**Full-size bipedal humanoid service robot with display stand**

**Who it is for**
- Reception halls, museums and research groups. Each orders one robot, adapted to its own use.
- It greets, gestures, speaks and hands things over. Visitors should meet it at eye level.
- It spends most days on its stand. Off the stand it must balance and walk.

**Targets**
- 50 robots a year.
- Height on the stand: 1.5 to 1.9 m.
- Stand: no more than 850 mm across.
- Mass: robot up to 75 kg, with stand up to 120 kg.
- 31 body axes and 12 hand drives.
- Payload: 5 kg in each hand. Reach: at least 600 mm from shoulder to fingertip.
- Able to stand on one foot.
- On its stand it stays up when pushed with 200 N at 1.3 m, hands loaded.
- 48 V on board; two hours of talk and gesture on a charge.

**Safety and handling**
- Stop button on the back, a standard 22 mm unit to IEC 60947-5-1.
- If power goes, legs, trunk and arms hold their posture.
- Two people with a workshop hoist take it off its stand.

**Surroundings**
- Dry rooms, level floors, people close by.
- Head, chest, back and arms look smooth and closed. Mechanics may show at legs and flanks.

**Cost**
- A premium product: performance and looks come before price.

**Who makes it**
- A small robot builder with its own precision machining and electronics assembly.
- This volume doesn't pay for moulds or dies.
- The deburring barrel takes pieces up to 300 mm long.

---

**What the loads ask of the joints**

I start with a mass budget: 13.5 kg a leg and 38 kg for everything above the hips, 65 kg in all. On one foot, the stance hip carries the trunk 104 mm to its side and the free leg 217 mm away: (38 × 0.104 + 13.5 × 0.217) × 9.81 = 68 N m. For hip roll, hip pitch and knee I therefore want about 74 N m lasting and three times that for a step.

The arm is 236 mm to the elbow, 216 mm to the wrist and about 209 mm to the fingertip. With 5 kg in the palm, a level forearm asks 5 × 9.81 × 0.296 = 14.5 N m of the elbow, and about 2 N m more for its own weight. A straight arm held out asks 26 N m of the shoulder for the load and about 11 N m for the arm.

Complete bought actuators would save work, but the elbow is only 70 mm wide over its caps and must hold drive, bracket and moving link. I build the modules around frameless motors and hollow reducers ordered in short cases. Five diameters cover 27 axes:

- 52 mm: neck and forearm twist, 5.4 N m rated.
- 60 mm: upper-arm twist and elbow, 16 N m.
- 70 mm: shoulders, 28 N m.
- 80 mm: waist and hip yaw, 47 N m; ankles, 20 N m a module.
- 130 mm: hip roll, hip pitch and knee, 74 N m rated and 222 N m peak.

The wrists take four bought 40 mm actuators of 5 N m. Palm load alone asks 5 × 9.81 × 0.08 = 3.9 N m there. The 130 mm modules run at 400 degrees a second; through 48:1 that is 3,200 rpm at the motor.

**Two drums in one thigh**

A drive at the knee is the plain layout, but it puts a 130 mm drum on the joint and over 2 kg at the far end of a 300 mm thigh. I set the knee drive beside the hip pitch drive, on the same axis, and carry its motion down by a crank and rod. Equal 47 mm levers make a parallelogram, so the knee follows the crank one to one.

The price is rod force. At half bend 222 N m needs 222 / 0.047 = 4.7 kN. At both ends of the bend the effective lever shrinks to 18 mm, so the controller's 4.7 kN limit leaves 85 N m. A rod 6 mm thick throughout would buckle at about 6.3 kN, too near the load, so its middle 130 mm is 10 mm thick. Rod and crank are 42CrMo4.

The rod pulls near the middle of the leg, 65 mm from the thigh plate that holds the knee drum's outer end. Held only there, the drum would put 304 N m into a 7 mm plate about 132 mm wide: 282 MPa, above the yield of 6061-T6. A ring stay therefore holds each drum's inner end, and both stays stand on a bridge between the plates. By levers the knee drum's stay takes 7.3 kN.

Above the thigh sits the yaw drive. Its reducer's bearing shouldn't carry the leg's tilting moment, so an 80 × 96 × 8 crossed roller bearing does. Roll and pitch peaks together give 314 N m against its static 490 N m. A shim picked for each hip keeps the two bearings from straining each other along the axis.

**An ankle that pushes with both motors**

Separate pitch and roll drives would put a motor in the foot. Instead, two modules sit in the shin and work the foot through cranks and rods. Together they pitch it, against each other they roll it. The toe lies 140 mm ahead of the ankle, so standing on it asks 638 × 0.14 = 89 N m; the pair gives 120 N m at peak. Pitch and roll share that torque. A steel cross carries both ankle axes, and a six-axis sensor is the only tie to the foot plate, so it feels the whole ground force.

**Standing among visitors**

A 600 mm plate, 10 mm thick, would bring the total to 92 kg and tip at 92 × 9.81 × 0.30 / 1.3 = 208 N, before the loaded hands take their share. At 730 mm the figure is 284 N. The post is 40 × 40 × 3 tube. Push, robot and held-out load add up to about 360 N m at its foot, or 76 MPa. Gussets stiffen the corner. The post holds the soles about 0.6 mm off the plate, so the legs can gesture outside visiting hours.

Two pins locate the pelvis while the four screws are out, and two eyes in the rear torso frame take the hoist.

**Metal inside, nylon outside**

Without moulds, the shells are laser-sintered PA12, mostly 2 to 2.5 mm thick, sanded and painted. Most links are milled aluminium: 6061-T6 in general, 7075-T6 where the load is high, as in pelvis plate and deck, waist, hip brackets, shins and elbows. Housings are turned. Pieces too long for the deburring barrel, such as shins, thigh plates and torso frames, have their edges broken on the mill.

**Current, cables and the stop button**

A 15 Ah pack holds 720 Wh. Each leg has a 35 A fuse, each arm 10 A. Power and CAN run from module to module. Two 6.5 mm leg cables can't pass a lined waist bore of 10 mm, so they hang in slack loops behind the waist. Further loops pass hips and knees, where they can snag; guides that prevent it are still to be drawn.

The stop button opens the contactor, and spring brakes close in legs, waist, shoulders, upper-arm twist, elbows and wrists. They are sized to hold rated torque but slip before the gear's peak: 2 N m × 48 = 96 N m at the knee. A resistor takes the braking energy.

**Building it**

Modules are built and run in on the bench. The pelvis goes on the post first, then hips and legs, waist, torso, head and arms. Each drum stay is screwed tight before retaining compound is injected, so it doesn't pull the drum out of line. At the ankle, the pins are tapped for a puller and the base unscrews from above, so bushes are changed with the sole left on.

**Check against the brief**

- Height: met, 1,686 mm of 1,500 to 1,900, with the eyes at 1,555 mm, about a standing adult's level. Stand: met, 730 mm of at most 850.
- Mass: met by estimate, 65 kg of 75, and 103 kg of 120 with the stand; to be weighed.
- Axes: met, 31 and 12. Volume: met in the choice of processes, none of which needs moulds or dies.
- Reach: met, about 660 mm of at least 600.
- Payload: missed for lasting work in some poses. A level forearm asks about 16.6 N m of the elbow's 16, or of the upper-arm twist's when the upper arm is level too. A straight arm asks about 37 N m of the shoulder's 28, and two of them held forward about 74 N m of the waist's 47. With the trunk upright all lie within peak, for short times, but the waist's limit under Push rules out both loads straight out at once; leaning far forward, the waist can't hold both loads at arm's length. Does the buyer need longer holds, at the price of larger modules and thicker arms? The fingers' grip on 5 kg is to be tested.
- One foot: with empty hands the hip needs 68 of its rated 74 N m, a thin margin until the masses are weighed. Loaded hands make it (48 × 0.104 + 13.5 × 0.217) × 9.81 = 78 N m, for short times only, unless the trunk leans over the standing leg. Balance and walking are to be tested.
- Push: the stand doesn't tip, by calculation, with loaded hands held forward: that takes (113 × 9.81 × 0.365 − 74) / 1.3 = 254 N. The waist alone would miss the target with both loaded arms straight out: a push from behind adds 200 × 0.28 = 56 N m to the 74, and 130 N m is over its peak of 110, so the trunk would fold forward. The controller therefore keeps the arms drawn in, and a leaning trunk raised, so far that the waist carries 40 N m at most: 40 + 56 = 96 N m. The waist brake holds 1 N m × 100 = 100 N m, so a push with the power off is to be tested.
- Supply: met, 48 V. Two hours allow 360 W on average, of which the computers take 80 W; to be tested.
- Stop button: met, in a keyed 22.3 mm hole.
- Posture without power: missed at the forearm twists, which have no brake; nor has the neck. At the shoulder a loaded straight arm asks about 37 N m, and the elbow's brake would give only 0.3 × 100 = 30 N m there. The shoulders therefore have brakes of 0.45 N m × 100 = 45 N m, in modules 1.5 mm longer. The forearm twists need 0.1 N m × 100 = 10 N m. In a case like the elbow brake's, that makes their module 4 mm longer; whether the folded elbow gives that room or the forearm has to grow is still to be worked out. Off the stand, locked joints don't keep the robot from toppling, so it may walk only on a tether between a hoist and the rear frame's two eyes. The tether isn't in the model yet.
- Hoisting: provided for; handling by two people is to be tested.
- Looks: met at head and chest; missed at wrists and armpits, where some mechanics show, and at the vents and hoist slots in the back. Soft cuffs and slot plugs must be added, and the buyer asked about the vents. The open knees can pinch, so visitors must be kept from the moving legs, and that need is still missed. On the stand, a key switch must cut the legs' power during visiting hours, so that the knees stay braked. Each leg has a 35 A fuse, too much for a small panel switch: the power switch that the key works, its place and wiring, and what happens if it sticks, are still to be worked out. Nor are the moving arms shown to be harmless to people close by: their speed and force limits must be set and measured.
- Cost: not costed.

The deepest squat stays open too. With empty hands and the weight over the ankles it asks an estimated 82 N m a knee, close to the 85 N m there. With both hands loaded it is possible only with the weight shifted toward the toes. Until weighing confirms the estimate, the controller must stop short of it.

To the buyer: the model that follows still lacks the forearm twists' brakes, the legs' key switch, the cable guides, the tether, the soft cuffs and the slot plugs. The robot can't be released until all are in.

design.py (build123d, millimetres) builds the pieces and their assembly, and ends with product, the parts list, where each made piece names the folder of its shop programs. Part 1 of 5:

FILE: design.py
"""Full-size biped service robot on its display stand: 31 body axes and 12 hand drives."""

import math
from bisect import bisect
from collections import defaultdict, namedtuple
from contextlib import contextmanager
from dataclasses import dataclass, replace
from functools import cache
from itertools import accumulate

from build123d import *


# ---------------------------------------------------------------- standard parts
PITCH = {2: 0.4, 2.5: 0.45, 3: 0.5, 4: 0.7, 5: 0.8, 6: 1, 8: 1.25}  # ISO metric coarse
CLEARANCE = {2: 2.4, 2.5: 2.9, 2.9: 3.4, 3: 3.4, 4: 4.5, 5: 5.5, 6: 6.6, 8: 9}  # ISO 273 medium
HEAD = {2: 3.8, 2.5: 4.5, 2.9: 5.5, 3: 5.5, 4: 7, 5: 8.5, 6: 10, 8: 13}  # ISO 4762
COUNTERBORE = {2: 4.4, 2.5: 5.2, 2.9: 7, 3: 6.2, 4: 7.6, 5: 9.2, 6: 11, 8: 14}
KEY = {2: 1.5, 2.5: 2, 3: 2.5, 4: 3, 5: 4, 6: 5, 8: 6}
COUNTERSUNK = {4: (8.96, 2.5), 8: (17.9, 5)}  # ISO 10642: head, key
LENGTHS = (4, 5, 6, 8, 10, 12, 14, 16, 20, 25, 30, 35, 40, 45, 50, 55, 60, 65, 70)
NOT_STOCKED = {(2.5, 45), (4, 40)}  # thread and length: too like the next longer screw, which serves for both
FORMING, FORMING_PILOT, FORMING_LENGTHS = 2.9, 2.3, (9.5, 13, 16, 19)  # thread-forming screws for plastics
BEARINGS = {"6803": (17, 26, 5), "6804": (20, 32, 7), "6203": (17, 40, 12), "RA8008": (80, 96, 8)}  # bore, outside, width
LEAD_IN, SLIP, PRESS, LIGHT_PRESS, SEAT, BOND, PRINT_GAP = 0.4, 0.03, 0.03, 0.02, 0.01, 0.04, 0.15  # chamfer; fits on the diameter; glue line of prints
WALL, BOSS, BOARD = 2.5, 10, 1.6

# ---------------------------------------------------------------- axes and links
PLATE_D, PLATE_T, SOLE_GAP = 730, 10, 0.5  # the post carries the robot, soles just clear
PLATE_EDGE = 0.5  # the chamfer round its top
HIP_X, LEG_OFFSET, HIP_DROP, THIGH, SHIN, ANKLE_HEIGHT = 104, 9, 135, 300, 377, 80
HIP_Z, WAIST_YAW_Z, WAIST_PITCH_Z, WAIST_ROLL_Z = 901, 960, 1022, 1110
SHOULDER_X, SHOULDER_Z, ARM_OFFSET, UPPER_ARM, FOREARM = 184, 1335, 15, 236, 216
NECK_Y, NECK_YAW_Z, NECK_PITCH_Z = 6, 1416, 1490
LEG_SPLAY, ARM_SPLAY, WAIST_TURN, FINGER_SPLAY, THUMB_SPLAY = 3, 15, -5, 5, 40


# ---------------------------------------------------------------- joint modules
@dataclass(frozen=True)
class Core:
    """What the modules of one family share: cable bore, rotor bearing, code rings and driver board."""
    name: str
    bore: float
    pilot: float  # of the output shaft in the reducer
    bearing: str
    square: float  # across the rotor's flats, which drive the reducer at one end and the brake's disc at the other
    code_track: float  # the radius at which the board's optical head reads the rotor's disc
    board: float
    dome: float
    headroom: float  # over the board
    plug_at: float
    plug: tuple  # length, width and height of a bus header with its plug
    window: tuple  # width, height, corner radius
    dowel: float
    dowel_length: float
    tie_angles: tuple
    phase_holes: tuple  # x, pitch, diameter
    lead: float  # the bundle of motor and brake wires
    lead_hole: float


@dataclass(frozen=True)
class Brake:
    """A power-off brake behind the housing's wall. It holds the joint's rated torque, and slips before the gear's peak."""
    name: str
    d: float
    length: float
    wall: float  # that it is screwed to; the rotor's bearing stands out of it as the brake's pilot
    screws: tuple  # thread, circle, grip


@dataclass(frozen=True)
class Module:
    """A joint module along z. Its mounting face is z = 0, its output points to +z and its stations run backward."""
    d: int
    core: Core
    mount: tuple  # thread, circle, angles
    output: tuple  # thread, circle, angles
    flange: float
    tie: float
    reducer_length: float
    stator: tuple  # outside, bore, length of the stack
    magnet_bore: float
    coil_head: float
    cover_t: float
    gearing: str
    ratio: int
    rating: tuple  # rated N m, peak N m, degrees a second
    brake: Brake | None
    grams: tuple  # reducer, stator, magnet ring
    clock: tuple = (90, 270)  # where a link has holes for the cover's dowel, which stands at the first; none if it is only held by its front
    nose: float = 0  # a wide motor's rotor is a bell, and the reducer's first stage reaches so far into it
    collar: float = 0  # brake and board then stand so much further back, in a collar under the cover's dome

    hub_rear = property(lambda m: -round(0.55 * m.reducer_length + 0.5))
    input_rear = property(lambda m: -m.reducer_length - m.nose)
    input_d = property(lambda m: m.journal + 12 if m.nose else m.flange - 8)
    stator_front = property(lambda m: -m.reducer_length - m.coil_head - RUNNING_GAP)
    stator_rear = property(lambda m: m.stator_front - m.stator[2])
    wall_front = property(lambda m: m.stator_rear - m.coil_head - RUNNING_GAP)
    bearing_rear = property(lambda m: m.wall_front - BEARING_LIP - BEARINGS[m.core.bearing][2])
    wall_rear = property(lambda m: m.wall_front - m.brake.wall if m.brake else m.bearing_rear)
    ledge = property(lambda m: m.wall_rear - (m.brake.length if m.brake else 1) - ENCODER_ROOM)
    board_rear = property(lambda m: m.ledge - BOARD)
    housing_rear = property(lambda m: round(m.ledge - 3.7 + m.collar, 1))
    cover_rear = property(lambda m: m.housing_rear - m.cover_t)
    rear = property(lambda m: round(m.board_rear - m.core.headroom - DOME_T, 1))
    journal = property(lambda m: BEARINGS[m.core.bearing][0])
    code_seat = property(lambda m: m.core.square - 0.5)
    pin_length = property(lambda m: 4 * math.ceil((m.wall_front - m.board_rear) / 4))
    well = property(lambda m: m.core.board + 0.2)
    hub = property(lambda m: m.flange + 3)


FOUR, SIX, EIGHT = (45, 135, 225, 315), (30, 90, 150, 210, 270, 330), tuple(22.5 + 45 * k for k in range(8))
SMALL = Core("small", 8, 15, "6803", 14, 10, 42, 42, 7.9, 15, (13.9, 5, 8.8), (17, 7, 3.4), 2.5, 8, (0, 180), (15.25, 8.25, 0.85), 2.5, 3.2)  # JST PHD 2 x 6
LARGE = Core("large", 11, 17, "6804", 17, 14.5, 65, 65, 8.4, 23.5, (21, 8, 15.6), (25, 10.5, 3.4), 4, 12, FOUR, (24.5, 12.25, 2.4), 4, 5)  # Molex Nano-Fit 2 x 8
SMALL_BRAKE, MEDIUM_BRAKE, LARGE_BRAKE = Brake("small", 39, 7, 4, (2.5, 34, 4.4)), Brake("medium", 56, 10, 4.5, (3, 48, 5.8)), Brake("large", 62, 10, 4.5, (3, 54, 5.8))  # 0.3, 1 and 2 N m
SHOULDER_BRAKE = Brake("shoulder", 39, 8.5, 4, (2.5, 34, 4.4))  # 0.45 N m: a loaded straight arm asks 37 N m of the joint, and the small brake would hold 30
# Neck, elbow, shoulder and shin are too narrow for housed stock reducers and brakes: flat strain wave sets and thin brakes are ordered in cases of these lengths
M52 = Module(52, SMALL, (2.5, 47, FOUR), (3, 28, FOUR), 38, 2, 14, (40, 24, 8), 19, 2, 3, "strain wave", 100, (5.4, 19, 120), None, (150, 50, 11))
M60 = Module(60, SMALL, (2.5, 55, FOUR), (3, 32, FOUR), 42, 2, 13, (48, 29, 8), 22, 2, 3, "strain wave", 100, (16, 37, 120), SMALL_BRAKE, (220, 68, 16), (270,))
M70 = Module(70, SMALL, (3, 63, SIX), (4, 38, FOUR), 50, 2.5, 18, (56, 34, 11), 26, 2, 4, "strain wave", 100, (28, 57, 120), SHOULDER_BRAKE, (390, 120, 28), ())
M80 = Module(80, LARGE, (4, 72, EIGHT), (5, 44, (0, 30, 150, 180, 210, 330)), 56, 3, 26, (64, 40, 20), 30, 2, 4.5, "strain wave", 100, (47, 110, 120), MEDIUM_BRAKE, (620, 240, 70))
M80P = replace(M80, gearing="planetary", ratio=45, rating=(20, 60, 400), grams=(420, 240, 70))  # stepped planets between a fixed and an output ring gear
M130 = Module(130, replace(LARGE, dome=72, lead=6, lead_hole=7), (4, 121, EIGHT), (6, 62, (0, 60, 120, 180, 240, 300)), 80, 3, 17, (112, 84, 10), 74, 2.5, 4, "planetary", 48, (74, 222, 400), LARGE_BRAKE,
              (1100, 290, 80), nose=13, collar=10.5)
OUTPUT_FACE, FLANGE_T, LINK_GAP, SEAT_DEPTH, SPIGOT, RUNNING_GAP, BEARING_LIP, DOME_T = 2.5, 3, 1, 2, 1.5, 0.5, 1, 1.2
NOSE_D, COLLAR_D, MAGNET_STOP = 68, 68.5, 0.8
ENCODER_ROOM, ROTOR_CODE, CODE_DISC_T, OUTPUT_CODE = 3.3, (2, 4.3), 0.8, (0.4, 2.4)  # in front of the board: the hub of the rotor's optical disc, and the output's magnet, which is read from the side
CODE_RIM = 1.5  # the disc reaches so far past its track, and ends inside the bus headers' solder tails
ROTOR_TAIL = OUTPUT_CODE[1] + RUNNING_GAP  # the steel rotor ends here, and the magnet reaches into the disc's hub
BOARD_PIN, O_RING, O_RING_ROOM = 2, 1.5, 1.2  # ISO 2338 pin that clocks brake and board; the O-ring that presses the board on its ledge, free and fitted
BRAKE_PLATE, BRAKE_DISC, BRAKE_GAP, BRAKE_ANGLES = 1.2, 1, 0.05, (90, 210, 330)  # drawn released: the disc floats between armature and end plate
DOWEL_ANGLES, DOWEL_DEPTH = (90, 270), 6
DIAMOND = (0.4, 0.63)  # a diamond pin's rhombus, as shares of its diameter: half-diagonals toward the module's axis and across
COVER_PLAY = 0.1  # off a cover's pilots, in the housing and in the link, so that its round dowel enters both
SQUARE_PLAY = 0.1  # off the rotor's flats, in the reducer's input and in the brake's disc
HEAT_BOSS, SWITCH_HEIGHT, GAP_PAD = (10.5, 21.5, -18, 18, 3), 1, 1  # in the large covers, over transistors and shunts; the pad as squeezed
POCKET_D, POCKET_CIRCLE, POCKET_FLOOR, LEAD_POCKET = 20, 91, 3, 39.5  # pockets behind a wide motor; the one nearer the axis opens into the board's room

# ---------------------------------------------------------------- where modules and screws sit
X, Y, Z = Vector(1, 0, 0), Vector(0, 1, 0), Vector(0, 0, 1)
Fixing = namedtuple("Fixing", "spots m grip sink bite", defaults=(0, 1.5))  # where the heads bear; thread; what they clamp; counterbore depth; least engagement in d


def aim(origin, way, across=None):
    """A place whose z points that way."""
    way = way.normalized()
    across = across or (Y if abs(way.X) > 0.9 else X)
    return Location(Plane(origin, x_dir=across - way * across.dot(way), z_dir=way))


def spots(way, level, points):
    """Places on a face that looks along an axis; points are its other two coordinates, in x, y, z order."""
    return [aim((level, u, v) if way.X else (u, level, v) if way.Y else (u, v, level), way) for u, v in points]


def ring(at, circle, angles):
    return [at * Rot(0, 0, a) * Pos(circle / 2, 0, 0) for a in angles]


def pairs(*points):
    return [(s * u, v) for u, v in points for s in (1, -1)]


def both(*half):
    """A symmetric outline from its right half."""
    return [*half, *((-p[0], *p[1:]) for p in half[::-1] if p[0])]


def polar(r, angle):
    return r * math.cos(math.radians(angle)), r * math.sin(math.radians(angle))


def output_fixing(m, at, t):
    """Screws through a link t thick and the output flange into the reducer."""
    sink = 0 if m is M52 and t > SMALL_HUB_T else min(m.output[0] + 0.2, t - 3) if t < 13 else t - 7
    return Fixing(ring(at * Pos(0, 0, LINK_GAP + t - sink), *m.output[1:]), m.output[0], LINK_GAP + t - sink - OUTPUT_FACE + FLANGE_T, sink, 1.1)


def front_fixing(m, at, t):
    sink = m.mount[0] + 0.2
    return Fixing(ring(at * Pos(0, 0, t - sink), *m.mount[1:]), m.mount[0], t - sink, sink)


def rear_fixing(m, at, t, sink=0):
    """Long screws through a link, the cover and the housing into the reducer."""
    seat = m.cover_rear - t + sink
    return Fixing(ring(at * Pos(0, 0, seat) * Rot(0, 180, 0), *m.mount[1:]), m.mount[0], -m.reducer_length - seat, sink)


# Stand, in the floor's frame
POST, POST_WALL, POST_R, POST_Y, POST_TOP, FLANGE_PLATE = 40, 3, 5, 62, 838, 8
POST_FOOT, POST_HEAD, GUSSET = (110, 170), (54, 84), (33, 85, 6)
POST_FOOT_SCREWS = Fixing(spots(Z, PLATE_T + FLANGE_PLATE, pairs((40, POST_Y - 68), (40, POST_Y + 68))), 8, FLANGE_PLATE, 0, 1)
POST_HEAD_SCREWS = Fixing(spots(-Z, POST_TOP - FLANGE_PLATE, pairs((15, POST_Y - 31), (15, POST_Y + 31))), 6, FLANGE_PLATE)
POST_SIDE_SCREWS, BUTTON_HEAD = Fixing([aim((s * POST / 2, POST_Y, 590), X * s) for s in (1, -1)], 4, 0), (7.6, 2.2, 2.5)  # ISO 7380: head, its height, key
POST_PIN, POST_PINS = (8, 24), spots(Z, POST_TOP - FLANGE_PLATE, [(0, POST_Y - 31), (0, POST_Y + 31)])  # ISO 2338; they hold the robot while the screws are out

# Pelvis, in the floor's frame
HIP_ROLL_Y, PELVIS_PLATE_T, SPINE_HALF, DECK_T = 59, 8, 24, 8
SPINE_REAR, SPINE_TOP, SPINE_LEDGE = HIP_ROLL_Y - M130.cover_rear, WAIST_YAW_Z - SEAT_DEPTH, 852
DECK_TOP = WAIST_YAW_Z + DECK_T
HIP_ROLL_AT, WAIST_YAW_AT = aim((0, HIP_ROLL_Y, 0), -Y), aim((0, 0, WAIST_YAW_Z), Z, Y)
SPINE_SIDE = [(-36, POST_TOP + 6), (10, POST_TOP + 6, 8), (20, POST_TOP), (SPINE_REAR, POST_TOP), (SPINE_REAR, SPINE_TOP), (46, SPINE_TOP), (46, SPINE_LEDGE + 8, 8), (20, SPINE_LEDGE + 8, 8), (8, SPINE_LEDGE, 8), (-36, SPINE_LEDGE)]
SPINE_WINDOW = [(56, 864, 9), (84, 864, 9), (84, 938, 9), (56, 938, 9)]
DECK_OUTLINE = both((28, -48, 20), (52, -22, 12), (164, -22, 8), (164, 32, 8), (48, 32, 12), (SPINE_HALF, 56, 12), (SPINE_HALF, SPINE_REAR))
DECK_WINDOWS, PELVIS_GROMMET, PELVIS_CABLE_AT = pairs((60, 6)), 13, (37, 864)
CLAMP_T, CLAMP_REACH = 1.5, 9  # P-clips hold each leg's cable on both sides of the waist
PELVIS_CLAMP_SCREWS = Fixing([aim((s * 36, SPINE_REAR + PELVIS_PLATE_T + CLAMP_T, 936), Y, X * -s) for s in (1, -1)], 3, CLAMP_T)
PELVIS_PLATE_SCREWS = Fixing(spots(Y, SPINE_REAR + PELVIS_PLATE_T, pairs((15, 874), (15, HIP_Z), (15, 928))), 5, PELVIS_PLATE_T)
DECK_SCREWS = Fixing(spots(Z, DECK_TOP - 5.2, pairs((15, 66), (15, 93))), 5, 4.8, 5.2)
IMU, IMU_Y = (24, 28, 10), -18
IMU_SCREWS = Fixing(spots(Z, SPINE_LEDGE + 2, pairs((16, IMU_Y))), 3, 2, 0, 1.3)
TAB_T = 4
PELVIS_FRONT_SCREWS = Fixing(spots(Z, DECK_TOP + TAB_T, pairs((80, -10), (96, -10))), 3, TAB_T)
PELVIS_REAR_SCREWS = Fixing(spots(Z, DECK_TOP + TAB_T, pairs((80, 22), (96, 22))), 3, TAB_T)
FLARE_SHELF, FLARE_LEDGE = (144, 5), (146, 4)  # over and under the deck: inner edge and thickness
FLARE_RIB, FLARE_RIBS, FLARE_WING = 3, (-30, -10, 10, 30), 895  # ribs: thickness and y; the front wing is thick from this height up
FLARE_SCREWS = Fixing(spots(Z, DECK_TOP + FLARE_SHELF[1], [(156, -15), (149, 6), (159, 6), (156, 25)]), 3, FLARE_SHELF[1])

# Hip bracket, about the roll axis; only its collar shows
HIP_YAW_DROP, HIP_RING, HIP_BRACKET_T, HIP_RING_T = 45, 44, 12, 7
HIP_UPRIGHT, HIP_FLANK = 43, 16  # half width of the upright; the inner flank runs straight up to this y, over a thread of the bearing cap
HIP_YAW_AT = aim((LEG_OFFSET, 0, -HIP_YAW_DROP), -Z)
HIP_COLLAR, HIP_PORT, HIP_CLIP_AT = 12, 8, aim((LEG_OFFSET + 34, HIP_ROLL_Y - LINK_GAP - HIP_BRACKET_T / 2, -8), X)
HIP_PORTS = [Pos(LEG_OFFSET, 0, HIP_COLLAR / 2 - HIP_YAW_DROP) * Rot(0, 0, a) * aim((0, -HIP_RING, 0), -Y) for a in (33, -33)]
# A crossed roller bearing between bracket and hanger (490 N m static) takes the leg's tilting moment off the yaw reducer
YAW_BEARING, YAW_BEARING_AT, YAW_LIP, YAW_LANDS = BEARINGS["RA8008"], 9.4, 2, (84.5, 92)  # below the module's face; the lips that clamp it, and how far they reach
YAW_FLANGE, YAW_CAP_D, YAW_CLAMP_T = (113, 5.4), 116, 4
YAW_NIP, YAW_SHIM = 0.2, 0.5  # cap and clamp stand off their seats, so that their screws squeeze the rings; the shim on the yaw output
YAW_CAP_SCREWS = Fixing(ring(HIP_YAW_AT * Pos(0, 0, YAW_BEARING_AT + 4.8), 106, EIGHT), 4, 4.8, 5.2, 1.3)

# Thigh, about the hip pitch axis
DRUM_GAP, DRUM_R, HANGER_T, HANGER_HUB_T, THIGH_PLATE_T, THIGH_INSIDE, KNEE_BOSS = 15, 66, 11, 19, 7, 44, (52, 61)
DRUM_END = DRUM_GAP - M130.cover_rear
HIP_PITCH_AT, KNEE_DRIVE_AT, HANGER_TOP_AT = aim((DRUM_GAP, 0, 0), -X), aim((-DRUM_GAP, 0, 0), X), aim((0, 0, HIP_DROP - HIP_YAW_DROP), -Z)
YAW_CLAMP_SCREWS = Fixing(ring(Pos(0, 0, YAW_BEARING_AT - YAW_LIP) * Rot(0, 180, 0), 70, range(0, 360, 45)), 4, YAW_CLAMP_T, 0, 2)  # countersunk
THIGH_SIDE = [(0, 0, DRUM_R), (-14, -THIGH + 42, 20), (0, -THIGH, KNEE_BOSS[0] / 2), (52, -THIGH + 52, -47), (16, -THIGH + 118, 20)]
THIGH_FRONT = [(DRUM_END, 70), (DRUM_END, -70, 12), (THIGH_INSIDE, -120, 12), (THIGH_INSIDE, -330), (52, -330), (52, -258, 12), (DRUM_END + THIGH_PLATE_T, -68, 12), (DRUM_END + THIGH_PLATE_T, 70)]
THIGH_WINDOWS = [[(-42, -78, 9), (40, -78, 9), (34, -112, 9), (-38, -112, 9)], [(-35, -138, 9), (-6, -138, 9), (-6, -226, 7), (-24, -226, 7)]]
BRIDGE_Y, BRIDGE_Z, SHELF_Y, SHELF_T, ROD_NOTCH = (2, 14), (-195, -120), (-36, 32), 12, (-11, 8, -9)  # a web under a shelf
STAY_X, STAY_RING, STAY_GAP, STAY_PORT = (19, 31), 68.5, 0.1, 4  # a stay holds each drum's inner end, so that neither plate is bent
STAY_WINDOW = both((22, -102, 9), (34, -76, 9))
STAY_PORTS = [Rot(a, 0, 0) * Pos(sum(STAY_X) / 2, 0, STAY_RING) for a in (50, 110)]  # once all screws are tight, retaining compound goes in by one until it shows at the other
STAY_SCREWS = Fixing(spots(-Z, BRIDGE_Z[1] - SHELF_T, [(sum(STAY_X) / 2, y) for y in (-11, -27, 23)]), 6, SHELF_T, 0, 1.3)
BRIDGE_SCREWS = Fixing(spots(X, THIGH_INSIDE + 7, [(-19, -126), (8, -126), (8, -162.5), (8, -185)]), 6, 7, 16)
THIGH_SHELL_SCREWS = Fixing(spots(Y, BRIDGE_Y[0] + 6, pairs((21, -151), (21, -174))), FORMING, 6, 6)
KNEE_LEVER, KNEE_CRANK_T, KNEE_ROD_X, KNEE_ROD_W, KNEE_EYE = polar(47, 112.5), 9, (-4.8, 1.2), 15.5, 12  # a parallelogram
KNEE_LEVER_END, KNEE_WASHER = 14, (5.3, 15, 1.2)  # ISO 7093 washer
PIN_RELIEF = (116, 1)  # in the hanger: the knee pin's head runs 1.4 clear, twice what the drums close up at peak load
KNEE_ROD_BELLY = (2, 100, 70)  # so much thicker on each side against buckling, from so far below the top eye to so far above the lower
SHIN_PIN_SCREW = Fixing(spots(X, KNEE_LEVER_END + KNEE_WASHER[2], [KNEE_LEVER]), 5, KNEE_WASHER[2] + 0.2, 0, 1.2)
KNEE_CRANK_AT = KNEE_DRIVE_AT * Rot(0, 0, 82.5)
PIN, BUSH_D, KNEE_SHAFT, AXLE_END, AXLE_COLLAR = 12, 14, BEARINGS["6203"][0], THIGH_INSIDE + BEARINGS["6203"][2], 22
KNEE_OPENING = 35
AXLE_SCREWS = Fixing([aim((0, 0, s * KNEE_BOSS[1]), Z * s) for s in (1, -1)], 8, KNEE_BOSS[1] - AXLE_END + 0.3)  # along the axle; they clamp the inner rings

# Shin, about the knee axis; foot, about the ankle's centre
SHIN_HALF, SHIN_WALL, FORK_HALF, FORK_GAP, ANKLE_RING = 20, 8, 24, 12, 44
ANKLE_DRIVES = {"upper": (1, 0, -70), "lower": (-1, 28, -155)}  # the side of its crank, y, z
ANKLE_AT = {name: aim((s * (SHIN_HALF - SHIN_WALL), y, z), X * s) for name, (s, y, z) in ANKLE_DRIVES.items()}
SHIN_SIDE = [(-5, -5, 20), (0, -70, ANKLE_RING), (-78, -160, -58), (0, -SHIN, 15), (96, -270, -76), (28, -155, ANKLE_RING), (0, -70, ANKLE_RING)]
SHIN_FRONT = both((FORK_HALF, -SHIN - 20), (FORK_HALF, -SHIN + 40, 60), (16, -268, 200), (SHIN_HALF, -218), (SHIN_HALF, 60))
FORK_TOP, FORK_RELIEF, FORK_WINDOW, SHIN_WINDOW = 31, (17.5, 13, 43, 0.5), (20, 47, 62), [(4, -222, 11), (1, -292, 8)]  # heights over the ankle; the relief takes the front pillow with the toe up
ANKLE_LEVER, ROD_X, ROD_D, ANKLE_CRANK_T = (-48, -16), 47, 10, 14
BALL_D, BALL_HALF, EYE, ROD_END, ROD_START, LOCK_NUT = 16, 9, (21, 7), 36, 22, 3.2  # high-angle M6 rod end
CROSS, PILLOW_Y, PILLOW_R, PILLOW_FLARE, BAR_D, BAR_BLOCK = (23.6, 43.6, 28), (22, 34), {"front": 16.5, "rear": 11.5}, 9, 14, 30
SOLE_T, FOOT_T = 8, 8
CLIP, THIGH_CLIP_AT, SHIN_CLIP_AT = (12, 6.6, 5), aim((33, BRIDGE_Y[1], -186), Y), aim((-FORK_HALF, 4, 24 - SHIN), -X)  # base, bore, height of the bore
FOOT_TOP = -ANKLE_HEIGHT + SOLE_T + FOOT_T
FOOT_OUTLINE = [(0, -86, 54), (22, -52, 37), (0, 62, 43), (-22, -52, 37)]
FOOT_GROOVES, TREAD = [(-70, 62), (-90, 56), (-110, 44)], (72, 3.6)  # notches round the sole: count, diameter
FOOT_SENSOR, SENSOR_FLANGE, ANKLE_BASE_T = (68, 22), (92, 5), 9  # a six-axis force sensor is the only tie between ankle and foot plate
BASE_UNDER = FOOT_TOP + FOOT_SENSOR[1]
BASE_TOP = BASE_UNDER + ANKLE_BASE_T
BASE_OUTLINE = both((19, ANKLE_LEVER[0] - 11.5, 4), (34, -34, 10), (34, PILLOW_Y[1] + 2, 10))
SENSOR_FOOT_SCREWS = Fixing(ring(Pos(0, 0, FOOT_TOP + SENSOR_FLANGE[1]), 80, EIGHT), 5, SENSOR_FLANGE[1], 0, 1.4)
SENSOR_TOP_SCREWS = Fixing(spots(Z, BASE_TOP - 5.2, pairs((22, -14), (26, 0), (22, 14))), 5, ANKLE_BASE_T - 5.2, 5.2)
PILLOW_SCREWS = Fixing(spots(-Z, BASE_UNDER + 5.2, pairs((8, sum(PILLOW_Y) / 2))), 5, ANKLE_BASE_T - 5.2, 5.2)
BAR_BLOCK_SCREWS = Fixing(spots(-Z, BASE_UNDER + 4.2, pairs((10, ANKLE_LEVER[0] - 6.5), (10, ANKLE_LEVER[0] + 6.5))), 4, ANKLE_BASE_T - 4.2, 4.2)

# Waist and torso, heights from the floor
WAIST_PITCH_AT, WAIST_ROLL_AT = aim((40, 0, WAIST_PITCH_Z), X), aim((0, -46, WAIST_ROLL_Z), -Y)
YOKE_T, WAIST_LINK_T, WAIST_RING_T, WAIST_RING, WAIST_FILLET, WAIST_SINK = 18, 14, 14, 46, 10.5, 4.2
YOKE_HALF, WAIST_WINDOW = 42, (26, 58, 5.5)  # the window in each seat leaves plugs and bore free
FRAME_Y, FRONT_FRAME_T, REAR_FRAME_T, FRAME_TOP = 47, 10, 6, 1372
FRAME_FRONT, FRAME_REAR = -FRAME_Y - FRONT_FRAME_T, FRAME_Y + REAR_FRAME_T
SHOULDER_FACE, SHOULDER_PLATE_T, SHOULDER_PLATE_LOW = 100, 6, 1294
SHOULDER_PITCH_AT = aim((SHOULDER_FACE, 0, SHOULDER_Z), X)
SHELF_Z, SHELF_HALF, NECK_DECK = (1167, 1175), 112, (32, 8)
BATTERY = (210, 84, 108)
FRAME_SIDE = [(36, 1070, 20), (110, 1118, 24), (128, 1146, 24), (128, 1276, 10), (106, 1292, 10), (106, FRAME_TOP + 2, 5)]
FLANK_WINDOWS = [[(102, 1184, 7), (119, 1184, 7), (119, 1270, 7), (102, 1270, 7)], [(44, 1092, 7), (101, 1130, 7), (98, 1158, 7), (44, 1158, 7)]]
FLANK_EYES = [(12, 108, 1150), (5.5, 108, 1133)]
LIFTING_EYE, LIFTING_X, LIFTING_Z, HOOK_SLOT = (14, 26), 70, 1381, (28, 30, 70)  # bore and outside; width and y of the back shell's slots over them
FRONT_WINDOWS = [both((42, 1186, 8), (42, 1284, 8))]
REAR_WINDOWS = [both((22, 1060), (22, 1146, 10)), both((44, 1186, 8), (44, 1284, 8)), both((84, 1298, 8), (84, 1356, 8))]
FRAME_SPOTS = pairs((102, 1304), (102, 1364), (24, FRAME_TOP - 4), (70, 1171), (100, 1171))
FRONT_FRAME_SCREWS = Fixing(spots(-Y, FRAME_FRONT, FRAME_SPOTS), 4, FRONT_FRAME_T)
REAR_FRAME_SCREWS = Fixing(spots(Y, FRAME_REAR, FRAME_SPOTS), 4, REAR_FRAME_T)
BATTERY_SCREWS = Fixing(spots(-Z, SHELF_Z[0], pairs((96, 0))), 5, 8)
CHEST_SPOTS = pairs((82, 1192), (82, 1276))
CHEST_SCREWS = Fixing(spots(Y, -FRAME_Y - 4, CHEST_SPOTS), FORMING, FRONT_FRAME_T - 4, 4)
BACK_SCREWS = Fixing(spots(Y, FRAME_REAR + 3, pairs((94, 1206), (94, 1290))), 3, 3, 80)
TORSO_CLAMP_SCREWS = Fixing([aim((s * 30, FRAME_REAR + CLAMP_T, 1104), Y, X * s) for s in (1, -1)], 3, CLAMP_T)
COMPUTER, COMPUTER_Z, FAN = (124, 84, 28), (1194, 1284), (50, 10)
COMPUTER_SPOTS = pairs((68, -10), (68, 6))
POWER_BOARD, POWER_BOARD_Z, POWER_BOARD_SPOTS, STANDOFF = (120, 80), 1238, pairs((54, -34), (54, 34)), 6
POWER_BOARD_SCREWS = Fixing(spots(-Y, FRAME_FRONT - STANDOFF - BOARD, [(x, POWER_BOARD_Z + z) for x, z in POWER_BOARD_SPOTS]), 3, STANDOFF + BOARD)
POWER_BOARD_R, POWER_BOARD_HOLE, POWER_OUTLETS, POWER_FUSE_Z = 3, 3.2, [(x, -27) for x in range(-45, 46, 15)], -4.5
POWER_INLETS, POWER_STANDBY, POWER_DATA, POWER_DUMP = [(2, 32), (20, 32)], (-14, 32), (-34, 32), (52, 10)  # from the contactor; from the standby fuse; CAN; to the brake resistor
POWER_DUMP_FUSE = (54, -7.5)
FUSE, FUSE_SPOTS, RESISTOR, RESISTOR_SPOTS, RESISTOR_Z = (28, 12, 14), pairs((18, 0)), (100, 30, 14), pairs((55, 0)), 1160
CONTACTOR, CONVERTER, SWITCHGEAR_X, SWITCHGEAR_Z, SWITCHGEAR_SPOTS, EAR_T = (44, 36, 30), (44, 40, 16), 44, 1316, pairs((27, 0)), 3
PANEL_X, PANEL_THREAD, STOP_THREAD = 48, 16, 22  # main switch and charging socket, beside the stop button
PANEL_T, PANEL_NUT, PANEL_BUSH, PANEL_KEYS = 3, 5, 11, {16: (1.7, 17.9), 22: (3.2, 24.1)}  # seat, nut and thread; IEC 60947-5-1 key notches: width, and size over the hole
STOP_Z, STOP_Y, VENTS = 1348, 101, [z + dz for z in COMPUTER_Z for dz in (-18, -9, 0, 9, 18)]

# Neck and head, heights from the floor
NECK_YAW_AT, NECK_PITCH_AT = aim((0, NECK_Y, NECK_YAW_Z), Z), aim((22, NECK_Y, NECK_PITCH_Z), X)
NECK_D, NECK_COVER_Z, NECK_HUB_T, SMALL_RING_T, SMALL_HUB_T, HEAD_PLATE_Y = 83, (1400, 1484), 8, 4, 6, (22, 27)
NECK_GROMMET, NECK_CABLE_Z, HEAD_CABLE_Z = 16, 1445, 1594
NECK_COVER_SCREWS = Fixing(spots(Y, NECK_Y + 35, pairs((7, NECK_YAW_Z + 5))), 3, 3, 12)
HEAD_SCREWS = Fixing(spots(Y, HEAD_PLATE_Y[1] + 4, pairs((38, 1527), (38, 1598))), FORMING, 9, 100)
BROW_SEAM = (1621, 0.8)  # height and width of the groove between face and crown
TEMPLE = [(-68, 1621.4, 1.2), (-66, 1602, -14), (-44, 1586, 2), (2, 1600, 2), (2, 1628, 2), (-30, 1610, 20)]  # the ear pod's horn, which runs forward into that groove
TEMPLE_T, TEMPLE_BACKING = 1.6, (-62, -4, 1582, 1630, 4)  # it lies in a recess, behind which the wall is as much thicker
HEAD_SEAM, HEAD_HUB, HEAD_HUB_AT, HEAD_HUB_SPOTS = 8, (56, 40, 12), aim((0, HEAD_PLATE_Y[1], 1562), Y), pairs((35, 0))
HEAD_HUB_SCREWS = Fixing([HEAD_HUB_AT * Pos(u, v, EAR_T) for u, v in HEAD_HUB_SPOTS], 3, EAR_T)
EYES, EYE_OVAL, EYE_SOCKET = [Pos(s * 41, -84, 1555) * Rot(0, 0, s * 25) * Rot(94, 0, 0) for s in (1, -1)], (14, 18), 120
EYE_RIM = (4.5, 1.2)  # the sunk rim round each lens: width, depth
EARS, EAR_POD, EAR_CAP = [Pos(s * 79, 2, 1574) * Rot(0, s * 98, 0) for s in (1, -1)], (104, 66, 18), 62
VISOR_Z, VISOR_Y, VISOR_LOBE, VISOR_BOW, LENSES, DEPTH_CAMERA = 1642, (-108, -56), (43, 26), 200, (-47, -11, 11, 47), (106, 18, 20)
CRESCENT, MOUTH, MICROPHONE_Z = (1609, 44, 11), (1489, 26, 5), 1616  # height of the upper edge, width, depth
SPEAKER, SPEAKER_AT, CAMERA_Y, WINDOW_Y, WINDOW_T, LIGHT_Y = (28, 6), aim((0, -76, 1490), Y), -96, -95, 2, -112

# Arm: shoulder pieces about the roll axis, the rest on the arm's own axis
SHOULDER_ROLL_AT, SHOULDER_HUB_T, SHOULDER_LEG_T, ARM_FRAME_T, ARM_RING = aim((0, 26, 0), Y), 33, 14, 6, 37
SHOULDER_IN_AT = aim((SHOULDER_FACE - SHOULDER_X, 0, 0), X)
TWIST_ABOVE_ELBOW, TWIST_BELOW_ELBOW, ELBOW_FACE = 50, 122, 23
ARM_TWIST_AT, ELBOW_AT, FOREARM_TWIST_AT = aim((0, 0, TWIST_ABOVE_ELBOW), -Z), aim((ELBOW_FACE, 0, 0), X), aim((0, 0, -TWIST_BELOW_ELBOW), -Z)
ELBOW_PLACE = Pos(ARM_OFFSET, 0, -UPPER_ARM)
ELBOW_RING, ELBOW_LEG, ELBOW_R, BARREL_HALF, ELBOW_HALF, ELBOW_BEND = 30.5, 11, 33, 18, 35, 125
ELBOW_GROMMET, ELBOW_CABLE_Z, ELBOW_GROOVE = 6.5, (35.5, -42), 3
ELBOW_WEB, ELBOW_YOKE, ELBOW_WAIST, SLEEVE_ROOM, FOREARM_FOOT_T = 19.5, 21, -44, 62.6, 8  # inner face of both legs; half-width of the upper; where the lower is narrow enough to fold
ARM_CHANNEL, ARM_CHANNEL_Z, ARM_FOOT_T, ARM_HEEL_T = (32, 22, 6), (-116, -40), 10, 10.4  # width, depth and flanges of the upper arm; it is thinner over the twist module's plugs
SHOULDER_SEAM, BALL_REAR = Pos(44, 0, -13) * Rot(0, -37, 0), 32.4
ARMPIT_NOTCH = [(8, -49.5, 3), (40, -49.5), (40, -13), (8, -30, 3)]  # cut square through the shoulder cover's wall, where the arm's frame passes
SOCKET_D, SOCKET_END = 100, 137
SOCKET_SCREWS = Fixing(spots(X, SHOULDER_FACE + SHOULDER_PLATE_T + 3, pairs((41, SHOULDER_Z))), 3, 3)
BALL_SCREWS = Fixing([Pos(0, 28, 0) * Rot(0, a, 0) * Pos(0, 0, ARM_RING + 2) for a in (-90, 90)], 2, 2, 10)
SHOULDER_CAP_SCREWS = Fixing(spots(Y, 44, [(-33, -12), (-33, 12)]), 3, 3, 12)
UPPER_SLEEVE_SCREWS = Fixing(spots(Y, 35, [(ARM_OFFSET, -62), (ARM_OFFSET, -120)]), 3, 3, 15)
SLEEVE_SEAM = 0.8  # the arm shells part into front and rear halves
UPPER_SEAM_SCREWS = Fixing(spots(Y, SLEEVE_SEAM + 3, [(ARM_OFFSET + x, z) for x, z in pairs((25, -100))]), FORMING, 3, 50)
ELBOW_CAP_SCREWS = Fixing(spots(X, 31.8, pairs((26, 0))), 2.5, 1.8, 5)
CUFF_SCREWS = Fixing(spots(X, 33, pairs((7, -60))), 2.5, 3, 10)

# Wrist and hand, about the wrist's centre
WRIST_DRIVE, WRIST_DRIVE_Z, WRIST_LEVER, WRIST_FORK_X, WRIST_FORK_T = (40, 37, 3), 58, 20, (26, 30), 9
WRIST_RATING, WRIST_SOCKET = (5, 11, 180), (-34, 5)  # a size 11 strain wave gear at 100:1; where its two bus sockets lie, and how deep
WRIST_TOP_AT = Pos(0, 0, FOREARM) * FOREARM_TWIST_AT
WRIST_PITCH_AT, WRIST_FLEX_AT = aim((16, 0, WRIST_DRIVE_Z), X, Z), aim((0, -24, 0), -Y)  # their output faces
WRIST_SOCKETS = [aim((0, s * (WRIST_DRIVE[0] / 2 - WRIST_SOCKET[1]), WRIST_SOCKET[0]), Y * s) for s in (1, -1)]
WRIST_CROSS_HALF, WRIST_CROSS_Y, WRIST_LINK_X, WRIST_PIN, WRIST_BUSH, LINK_PIN, WRIST_CIRCLE, WRIST_CASE_CIRCLE = 22, (-19, 25), (22.2, 24.2), 5, 7, 4, 19, 28
WRIST_PAD, WRIST_LEG = 1.5, 32  # the leg that carries the pitch actuator is so much thicker outside; both are so wide from there up
WRIST_SEAT = WRIST_PITCH_AT.position.X - sum(WRIST_DRIVE[1:])
WRIST_PITCH_SCREWS = Fixing(ring(aim((WRIST_SEAT - 4.5, 0, WRIST_DRIVE_Z), -X), WRIST_CASE_CIRCLE, FOUR), 3, 4.5, 3)
WRIST_CRANK_SCREWS = Fixing(ring(WRIST_PITCH_AT * Pos(0, 0, 3.3), WRIST_CIRCLE, FOUR), 2.5, 3.3, 2.7)
WRIST_FLEX_SCREWS = Fixing(ring(aim((0, WRIST_CROSS_Y[1] - 4, 0), Y), WRIST_CASE_CIRCLE, FOUR), 3, 5, 4)
HAND_SCREWS = Fixing(ring(WRIST_FLEX_AT * Pos(0, 0, 3), WRIST_CIRCLE, FOUR), 2.5, 3, 5)
HAND_SLEEVE = (2.6, 4)  # steel sleeves take those screws' clamp, and pass the torque to the palm
FORE_SLEEVE_SCREWS = Fixing(spots(Y, 30, pairs((6, FOREARM - TWIST_BELOW_ELBOW - 6))), 2.5, 3, 12)
FORE_SEAM_SCREWS = Fixing(spots(Y, SLEEVE_SEAM + 3, pairs((32, 118))), FORMING, 3, 40)
FORE_LEG_SCREWS = [Fixing([aim((s * (WRIST_FORK_X[1] + 2), SLEEVE_SEAM + y, 32), X * s) for s in (1, -1)], 2.5, 2, 6) for y in (-6, 6)]  # front and rear half to the fork's legs
HAND_PIVOT_SCREW = Fixing(spots(Y, WRIST_CROSS_Y[1] + 4, [(0, 0)]), 3, 4, 5)  # clamps the sleeve on which the hand turns
KNUCKLES = [Pos(9, y, z) * Rot(0, -FINGER_SPLAY, 0) for y, z in ((-28.5, -132), (-9.5, -134), (9.5, -132), (28.5, -127))]
KNUCKLE_LIP, KNUCKLE_LIP_X = [(-41.5, -122), (-35, -133, 10), (-18, -135.5), (14, -135.5), (33, -132.5, 10), (41, -122)], 17  # the palm's back over the knuckles, from the side: its corners end 1 thick
PHALANX, FINGER_PIN, FINGER_ANCHOR, FINGER_HORN, FINGER_SLOT, FINGER_LINK_T = 34, 2, (-5.5, 1), (4.5, 3), 1.1, 1.5
TIP_SEAM, FINGER_SEAM_Z, THUMB_SEAM_Z = 0.7, -20, -26  # the groove round the last joint of each digit
FINGER_MOTOR, FINGER_SHAFT, FINGER_KEY = (10, 10, 46), 3, 11  # diameter, from, to
THUMB_AXIS, THUMB_ROOT = (-19, -20), -49
THUMB_PIN, THUMB_LUG = (4, 16), (11, -104, -97.4)  # the thumb's second bearing, an ISO 2338 pin in a lug of the pad: width, from, to
THUMB_SWING_AT = Location(Plane((*THUMB_AXIS, THUMB_ROOT + 1.1), x_dir=X, z_dir=Y))
THUMB_KNUCKLE = Pos(-50, THUMB_AXIS[1], -101) * Rot(0, THUMB_SPLAY, 0) * Rot(0, 0, 180)
PAD_EDGE = [(-60, -54), (-19, -54, 8), (-7, -70, 30), (-2, -98, 30), (2, -118), (2, -150), (-60, -150)]
HAND_BOARD, HAND_BOARD_X = (48, 26, 6), 16
PAD_SCREWS = Fixing(spots(-X, -6.5, [(0, -92), (19, -92)]), FORMING, 3.4, 20)

# ---------------------------------------------------------------- the skin: rows of z, x from, x to, y front, y rear, fullness, y of the widest line
HEAD_ROWS = [(1450, -9, 9, -68, -50, 2, -59), (1454, -20, 20, -77, -36, 2, -55), (1463, -34, 34, -84, -10, 2.1, -44), (1480, -51, 51, -89, 36, 2.2, -26),
             (1505, -67, 67, -93, 68, 2.3, -12), (1540, -80, 80, -96, 90, 2.4, -4), (1580, -86, 86, -99, 100, 2.4, 0), (1618, -85, 85, -97, 98, 2.3, 0),
             (1648, -72, 72, -84, 85, 2.1, 0), (1670, -48, 48, -57, 59, 2, 0), (1682, -23, 23, -27, 29, 2, 0), (1686, -5, 5, -6, 6, 2, 0)]
BELLY_ROWS = [(1002, -92, 92, -74, 62, (3, 2.2), 0), (1050, -106, 106, -85, 82, (3, 2), 0), (1100, -139, 139, -98, 101, (3.6, 2), 0), (1145, -153, 153, -112, 108, (4, 2.3), 0),
              (1235, -155, 155, -127, 112, (4, 3), 0)]
BREAST_ROWS = [BELLY_ROWS[-1], (1285, -152, 152, -119, 111, (4, 3), 0), (1340, -141, 141, -103, 102, (4, 3.2), 0), (1378, -129, 129, -80, 82, (3.8, 3.4), 0),
               (1396, -117, 117, -58, 62, 3.3, 0), (1408, -86, 86, -38, 44, 3, 0), (1418, -42, 42, -14, 22, 2.4, 0)]
CHEST_OUTLINE = both((54, 1008, 26), (96, 1140, 300), (122, 1264, 4), (143, 1277, 8), (140, 1312, 60), (118, 1392), (118, 1430))
CHEST_LAND = [(10, 1272), (-68, 1272), (-63, 1282, 20), (-56.5, 1314, 100), (-56.5, 1345, 100), (-49, 1372, 40), (-32, 1389.5, 25), (-10, 1393, 25), (10, 1393)]  # from the side: the edge beside each arm ends 1 thick
BACK_SIDE = [(48, 1046), (140, 1046), (140, 1430), (4.5, 1430), (4.5, 1380), (48, 1300)]
NECKLINE, LIGHT_Z, LIGHT = (41, 47, 1348, 38), 1195, (44, 7)  # half-width low and high, lowest point, radius
PELVIS_ROWS = [(840, -130, 130, -70, 132, (4, 2.2), 0), (900, -152, 152, -93, 136, (4.4, 2.3), 0), (960, -162, 162, -107, 133, (4.4, 2.4), 0), (985, -163, 163, -113, 124, (3.8, 2.4), 0),
               (1010, -154, 154, -109, 112, (3.2, 2.5), 0), (1030, -138, 138, -106, 98, (3, 2.5), 0), (1044, -118, 118, -102, 84, (3, 2.5), 0)]
PELVIS_OUTLINE = both((28, 843, 14), (64, 912, 150), (106, 955, 120), (172, 992), (172, 1042), (108, 1042, 10), (54, 1000, 40))
PELVIS_MOUTH, PELVIS_LIP = (1044, -119, 119, -101, 84, (3, 2.5), 0), 8  # the waist's opening is upright for this depth, so that the wings end 1 thick
FLARE_ROWS = [(860, 74, 166, -54, 70, 2.8, 6), (885, 66, 176, -61, 78, 2.8, 6), (930, 62, 180, -67, 84, 2.7, 6), (965, 66, 177, -68, 82, 2.6, 6), (988, 76, 163, -56, 70, 2.5, 6)]
FLARE_OUTLINE, FLARE_REAR = [(84, 863, 4), (160, 877, 30), (190, 904), (190, 1000), (120, 960.5, 2), (98, 912, 150)], 40
THIGH_ROWS = [(-318, -42, 42, -62, 0, 2.8, -35), (-230, -43, 43, -67, 0, 2.6, -39), (-160, -48, 48, -75, 0, 2.5, -48), (-105, -58, 58, -82, 0, 2.5, -55),
              (-55, -66, 66, -86, 0, 2.5, -61), (2, -70, 70, -87, 0, 2.5, -68)]
THIGH_SHELL_OUTLINE = both((27, -282, 9), (33, -315, 3), (80, -310), (80, -3), (63, -3, 2), (55, -63, 22))
KNEE_CAP_ROWS = [(-116, -12, 12, -59, 0, 2, -54), (-108, -24, 24, -68, 0, 2.1, -55), (-88, -35, 35, -78, 0, 2.2, -58), (-58, -39, 39, -82, 0, 2.2, -59),
                 (-28, -34, 34, -77, 0, 2.2, -56), (-6, -24, 24, -66, 0, 2.1, -53), (2, -12, 12, -57, 0, 2, -52)]
KNEE_CAP_SCREWS = Fixing(spots(X, SHIN_HALF + 3, [(-21, -23), (-1, -20)]), 3, 3)
KNEE_CAP_LUG, KNEE_CAP_RIB = [(5, -14, 3), (5, -27, 3), (-60, -30), (-60, -16)], (9, 12, -102, -24)  # two ribs bear on the shin: x from and to, z from and to

ARM_ROWS = [(-200, -19.5, 49.5, -34.5, 34.5, 2, 0), (-170, -24, 54, -39, 40, 2, 0), (-125, -27, 56, -42, 44, (2.5, 2.1), 0), (-70, -25, 55, -43, 45, (2.7, 2.1), 0), (-46, -27, 54, -45, 47, (2.8, 2.2), 0),
            (-24, -41, 52, -50, 52, (2.8, 2.2), 0), (0, -47, 48, -52, 55, (2.8, 2.2), 0), (20, -43, 41, -48, 52, (2.8, 2.3), 0), (36, -31, 29, -38, 42, (2.8, 2.3), 0), (44, -17, 15, -22, 25, 2.2, 0), (47, -5, 3, -6, 6, 2, 0)]
CUFF_ROWS = [(-88, -35.5, 35.5, -35.5, 35.5, 2, 0), (-60, -37.5, 37.5, -37.5, 37.5, 2, 0), (-36, -38.5, 38.5, -38.5, 38.5, 2, 0), (-10, -38, 38, -37, 37, 2.6, 0)]
CUFF_CHEEK = 21  # width of the tongue over each elbow cap, whose edges are then 1 thick
FOREARM_ROWS = [(17, -34, 34, -36, 36, 2.9, 0), (70, -37, 37, -38, 38, 2.5, 0), (125, -39, 39, -39, 39, 2, 0), (160, -41, 41, -41, 41, 2, 0), (182, -42, 42, -42, 42, 2, 0)]
FOREARM_DIP = (184, 90)  # z and diameter of the scoop at the elbow
FOREARM_WELL_MOUTH = 12  # from this y on the seam screws' wells are open to the side
WRIST_EAR_ROWS = [(-16, 25, 29.5, -5, 5, 2.2), (-10, 22, 32, -12, 12, 2.6), (2, 19, 33.5, -15, 15, 3), (16.5, 18, 33.5, -15, 15, 3)]
PALM_ROWS = [(-135, 1, 21, -38, 38, 4), (-122, -5, 26, -42, 42, 4), (-98, -11, 31, -43, 43, 3.4), (-64, -22, 32, -39, 39, 3), (-45, -31, 29, -36, 36, 3.2),
             (-25, -22, 23, -31, 32, 4), (0, -22, 22, -30, 31.5, 6), (15, -20, 20, -29, 30.5, 6)]
THUMB_BASE_ROWS = [(-104, -54, -22, -29, -11, 2.6), (-92, -55, -11, -31, -9, 2.8), (-70, -41, -9, -31, -9, 2.6), (THUMB_ROOT, -31, -9, -29, -11, 2.3)]
PHALANX_ROWS = [(-PHALANX - 9, -8, 8, -8.2, 8.2, 3.4), (-18, -9, 9, -8.5, 8.5, 3.2), (10, -9, 9, -8.5, 8.5, 3.4)]
FINGERTIP_ROWS = [(-41, -1.5, 2.5, -2.5, 2.5, 2), (-37, -4.5, 5, -5.5, 5.5, 2.2), (-24, -7, 7.5, -7.5, 7.5, 2.6), (-8, -8, 8.5, -8, 8, 3), (10, -8, 8.5, -8, 8, 3)]
THUMB_TIP_ROWS = [(-50, -2, 3, -3, 3, 2), (-45, -6, 6, -6.5, 6.5, 2.2), (-28, -9, 9, -9, 9, 2.5), (-8, -9.5, 9.5, -9.5, 9.5, 2.8), (10, -9, 9, -9, 9, 3)]


# ================================================================ sketches and features
CUT, KEEP = Mode.SUBTRACT, Mode.INTERSECT


def belt(*circles):
    """The sketch inside a taut band that runs anticlockwise round circles (u, v, r); r = 0 is a corner, r < 0 a hollow."""
    after = [*circles[1:], circles[0]]
    leave = [math.atan2(b[1] - a[1], b[0] - a[0]) - math.acos((a[2] - b[2]) / math.dist(a[:2], b[:2])) for a, b in zip(circles, after)]
    on = lambda c, angle: (c[0] + c[2] * math.cos(angle), c[1] + c[2] * math.sin(angle))
    edges = []
    for k, (a, b) in enumerate(zip(circles, after)):
        sweep = (leave[k] - leave[k - 1]) % math.tau - math.tau * (a[2] < 0)
        if a[2]:
            edges.append(Edge.make_three_point_arc(on(a, leave[k - 1]), on(a, leave[k - 1] + sweep / 2), on(a, leave[k])))
        edges.append(Edge.make_line(on(a, leave[k]), on(b, leave[k])))
    return Face(Wire(edges))


def outline(points):
    """A polygon (u, v) whose corners (u, v, r) are rounded."""
    if sum(a[0] * b[1] - a[1] * b[0] for a, b in zip(points, [*points[1:], points[0]])) < 0:
        points = points[::-1]
    circles = []
    for before, p, after in zip([points[-1], *points], points, [*points[1:], points[0]]):
        corner, r = Vector(p[:2]), p[2] if len(p) > 2 else 0
        a, b = (Vector(before[:2]) - corner).normalized(), (Vector(after[:2]) - corner).normalized()
        centre = corner + (a + b) * (r / a.cross(b).length) if r else corner
        circles.append((centre.X, centre.Y, math.copysign(r, b.cross(a).Z) if r else 0))
    return belt(*circles)


def disc(d, u=0, v=0):
    return Face(Wire.make_circle(d / 2, Plane((u, v, 0))))


def rect(u0, u1, v0, v1, r=0):
    return outline([(u0, v0, r), (u1, v0, r), (u1, v1, r), (u0, v1, r)])


def pad(w, h, r=0, u=0, v=0):
    return rect(u - w / 2, u + w / 2, v - h / 2, v + h / 2, r)


def slot(a, b, w):
    return belt((*a, w / 2), (*b, w / 2))


def prism(axis, start, end, sketch):
    """A sketch drawn out along X, Y or Z; u and v are the other two coordinates, in x, y, z order."""
    plane = Plane.YZ if axis.X else Plane.XZ if axis.Y else Plane.XY
    return Solid.extrude(sketch.moved(Pos(axis * start) * plane.location), axis * (end - start))


def slab(axis, start, end, *sketches, mode=Mode.ADD, at=Location()):
    add([prism(axis, start, end, s).moved(at) for s in sketches], mode=mode)


def turned(points, places=(Location(),), mode=Mode.ADD):
    """Revolves a section (diameter, z) about z; a corner (diameter, z, c) is chamfered."""
    plain, section = [Vector(p[0] / 2, 0, p[1]) for p in points], []
    for k, (p, v) in enumerate(zip(points, plain)):
        section += [v + (n - v).normalized() * p[2] for n in (plain[k - 1], plain[(k + 1) % len(plain)])] if len(p) > 2 else [v]
    solid = Solid.revolve(Face(Wire.make_polygon(section)), 360, Axis.Z)
    add([solid.moved(at) for at in places], mode=mode)


def pegs(places, d, top, bottom):
    return [Solid.make_cylinder(d / 2, top - bottom, Plane(at * Pos(0, 0, bottom))) for at in places]


def drill(places, d, top, bottom):
    if places:
        add(pegs(places, d, top, bottom), mode=CUT)


def bore(places, d, depth):
    """A fitting bore with its lead-in, down from each place."""
    turned([(0, 0), (d + 2 * LEAD_IN, 0), (d, -LEAD_IN), (d, -depth), (0, -depth)], places, CUT)


def screw_length(f):
    return min(n for n in FORMING_LENGTHS if n >= f.grip + 6) if f.m == FORMING else min(n for n in LENGTHS if n >= f.grip + f.bite * f.m - 0.01 and (f.m, n) not in NOT_STOCKED)


def clear(*fixings):
    """Clearance holes and counterbores, in the piece that the screws clamp."""
    for f in fixings:
        drill(f.spots, CLEARANCE[f.m], 0, -f.grip - 0.5)
        if f.sink:
            drill(f.spots, COUNTERBORE[f.m], f.sink, 0)


def tap(*fixings, through=0):
    """Threads in the piece that the screws enter: through so much metal, or blind with the drill's run-out; pilots in plastics."""
    for f in fixings:
        if through:
            drill(f.spots, f.m, -f.grip, -f.grip - through)
        elif f.m == FORMING:
            drill(f.spots, FORMING_PILOT, 1 - f.grip, -screw_length(f) - 1.5)
        else:
            end, core = -math.ceil(screw_length(f) + 2 * PITCH[f.m]), f.m - PITCH[f.m]
            floor = end - 3 * PITCH[f.m]
            turned([(0, 0.3 - f.grip), (f.m, 0.3 - f.grip), (f.m, end), (core, end), (core, floor), (0, floor)], f.spots, CUT)


def shifted(f, at):
    return f._replace(spots=[at * s for s in f.spots])


def output_seat(m, at, t, shim=0):
    """Where a link sits on a module's output: pilot recess, screws, two dowel holes and the cable bore."""
    bore([at * Pos(0, 0, LINK_GAP) * Rot(180, 0, 0)], m.flange, OUTPUT_FACE - LINK_GAP + shim)
    clear(output_fixing(m, at, t))
    drill(ring(at, m.output[1], DOWEL_ANGLES), m.core.dowel, LINK_GAP + (t if t < 13 else 8), OUTPUT_FACE)
    drill([at], m.core.bore + 4, LINK_GAP + t, OUTPUT_FACE)


def front_seat(m, at, t, depth=SEAT_DEPTH, lead_in=True):
    """Where a module sits by its front: pilot recess, screws, and room for the next link's hub."""
    if lead_in:
        bore([at * Pos(0, 0, -depth) * Rot(180, 0, 0)], m.d, depth)
    else:
        drill([at], m.d, 0, -depth)
    drill([at], m.hub + 2, t, 0)
    clear(front_fixing(m, at, t))


def rear_seat(m, at, t, sink=0):
    """Where a module sits by its cover, whose dome is the pilot and whose dowel takes the torque."""
    bore([at * Pos(0, 0, m.cover_rear)], m.core.dome, t)
    drill(ring(at, m.mount[1], m.clock), m.core.dowel, m.cover_rear, m.cover_rear - t)
    clear(rear_fixing(m, at, t, sink))


def mirrored(piece):
    with BuildPart() as part:
        add(piece.mirror(Plane.YZ))
    return part.part


def section(z, x0, x1, y0, y1, n, mid, front_only):
    """The skin's outline at height z, as a rear and a front curve. n: 2 an ellipse, 6 nearly square."""
    x, half, edges = (x0 + x1) / 2, (x1 - x0) / 2, []
    for deep, power in zip((y1 - mid, y0 - mid), n):
        turns = [k * math.pi / 120 for k in range(121)]
        fine = [(x + half * math.copysign(abs(math.cos(t)) ** (2 / power), math.cos(t)), mid + deep * round(math.sin(t), 12) ** (2 / power), z) for t in turns]
        run = [0, *accumulate(math.dist(a, b) for a, b in zip(fine, fine[1:]))]
        marks = [(bisect(run, s := run[-1] * k / 12) - 1, s) for k in range(1, 12)]
        points = [fine[0], *(tuple(a + (b - a) * (s - run[i]) / (run[i + 1] - run[i]) for a, b in zip(fine[i], fine[i + 1])) for i, s in marks), fine[-1]]
        ways = [Y * math.copysign(run[-1] / 12, way * deep) for way in (1, -1)]
        edges.append(Edge.make_spline([Vector(p) for p in points], ways, parameters=list(range(13)), scale=False))
    return Wire([edges[1], Edge.make_line((x0, mid, z), (x1, mid, z))] if front_only else edges)


def even(rows):
    """Rows at even steps, on curves that pass through the given ones and never overshoot them."""
    flat = [(*r[:5], *(r[5] if isinstance(r[5], tuple) else (r[5], r[5])), r[6] if len(r) > 6 else (r[3] + r[4]) / 2) for r in rows]
    steps = [math.hypot(b[0] - a[0], max(abs(v - u) for u, v in zip(a[1:5], b[1:5]))) for a, b in zip(flat, flat[1:])]
    rates = [[(v - u) / h for u, v in zip(a, b)] for a, b, h in zip(flat, flat[1:], steps)]
    slopes = [rates[0], *([2 * p * q / (p + q) if p * q > 0 else 0 for p, q in zip(a, b)] for a, b in zip(rates, rates[1:])), rates[-1]]
    out, count = [], min(max(round(sum(steps) / 15), 9), 24)
    for i in range(count):
        s, k = i * sum(steps) / (count - 1), 0
        while k < len(steps) - 1 and s > steps[k]:
            s, k = s - steps[k], k + 1
        t, h = s / steps[k], steps[k]
        r = [(1 + 2 * t) * (1 - t) ** 2 * a + t * (1 - t) ** 2 * h * p + t * t * (3 - 2 * t) * b + t * t * (t - 1) * h * q for a, b, p, q in zip(flat[k], flat[k + 1], slopes[k], slopes[k + 1])]
        out.append((*r[:5], (r[5], r[6]), r[7]))
    return out


def inside(rows, wall, closed):
    """The rows of the room within a wall. It runs 1 past an open end, and stops short of a closed one."""
    out = []
    for k, r in enumerate(rows):
        a, b = rows[max(k - 1, 0)], rows[min(k + 1, len(rows) - 1)]
        flare = [(b[i] - a[i]) / (b[0] - a[0]) * (-1) ** i for i in range(1, 5)]
        rise = wall * math.sin(math.atan(sum(flare) / 4))
        if k in (0, len(rows) - 1):
            rise = (wall if closed[k > 0] else -1) * (-1 if k else 1)
        out.append((r[0] + rise, *(r[i] - (wall * math.hypot(1, f) - f * rise) * (-1) ** i for i, f in zip(range(1, 5), flare)), *r[5:]))
    return out


@cache
def lofted(rows, wall, closed, front_only, crease):
    rows = inside(rows, wall, closed) if wall else list(rows)
    if front_only and wall:
        rows = [(*r[:6], r[6] + 1) for r in rows]
    lofts = [Solid.make_loft([section(*r, front_only) for r in even(run)]) for run in ([rows[:crease + 1], rows[crease:]] if crease else [rows])]
    if not crease:
        return lofts[0]
    return Solid(Shell([f for s in lofts for f in s.faces() if f.geom_type != GeomType.PLANE or abs(f.center().Z - rows[crease][0]) > 1])).fix()


def skin(rows, wall=0, closed=(False, False), front_only=False, crease=0):
    """A smooth solid through rows, or with a wall the room inside it. crease: the row at which it has an edge."""
    return lofted(tuple(rows), wall, closed, front_only, crease)


def within(shapes, body):
    """Bosses and ribs, ended in the middle of a shell's wall."""
    add([s for shape in shapes for s in (shape & body).solids()])


def bosses(f, body, reach=150):
    """Posts that carry a fixing's threads out to the shell."""
    within(pegs(f.spots, BOSS - 1, -f.grip, -reach), body)
    tap(f)


def wells(f, body, floor=3):
    """Sunk screw wells from the shell down to the frame."""
    within(pegs(f.spots, BOSS + 1, f.sink, -floor), body)
    clear(f)


def head_skin(wall=0):
    return skin(HEAD_ROWS, wall, (True, True))


def torso_skin(wall=0):
    return skin(BELLY_ROWS + BREAST_ROWS[1:], wall, (False, True), crease=len(BELLY_ROWS) - 1)


def pelvis_skin(wall=0):
    return skin(PELVIS_ROWS, wall, crease=3)


def arm_skin(wall=0):
    return skin(ARM_ROWS, wall, (False, True))
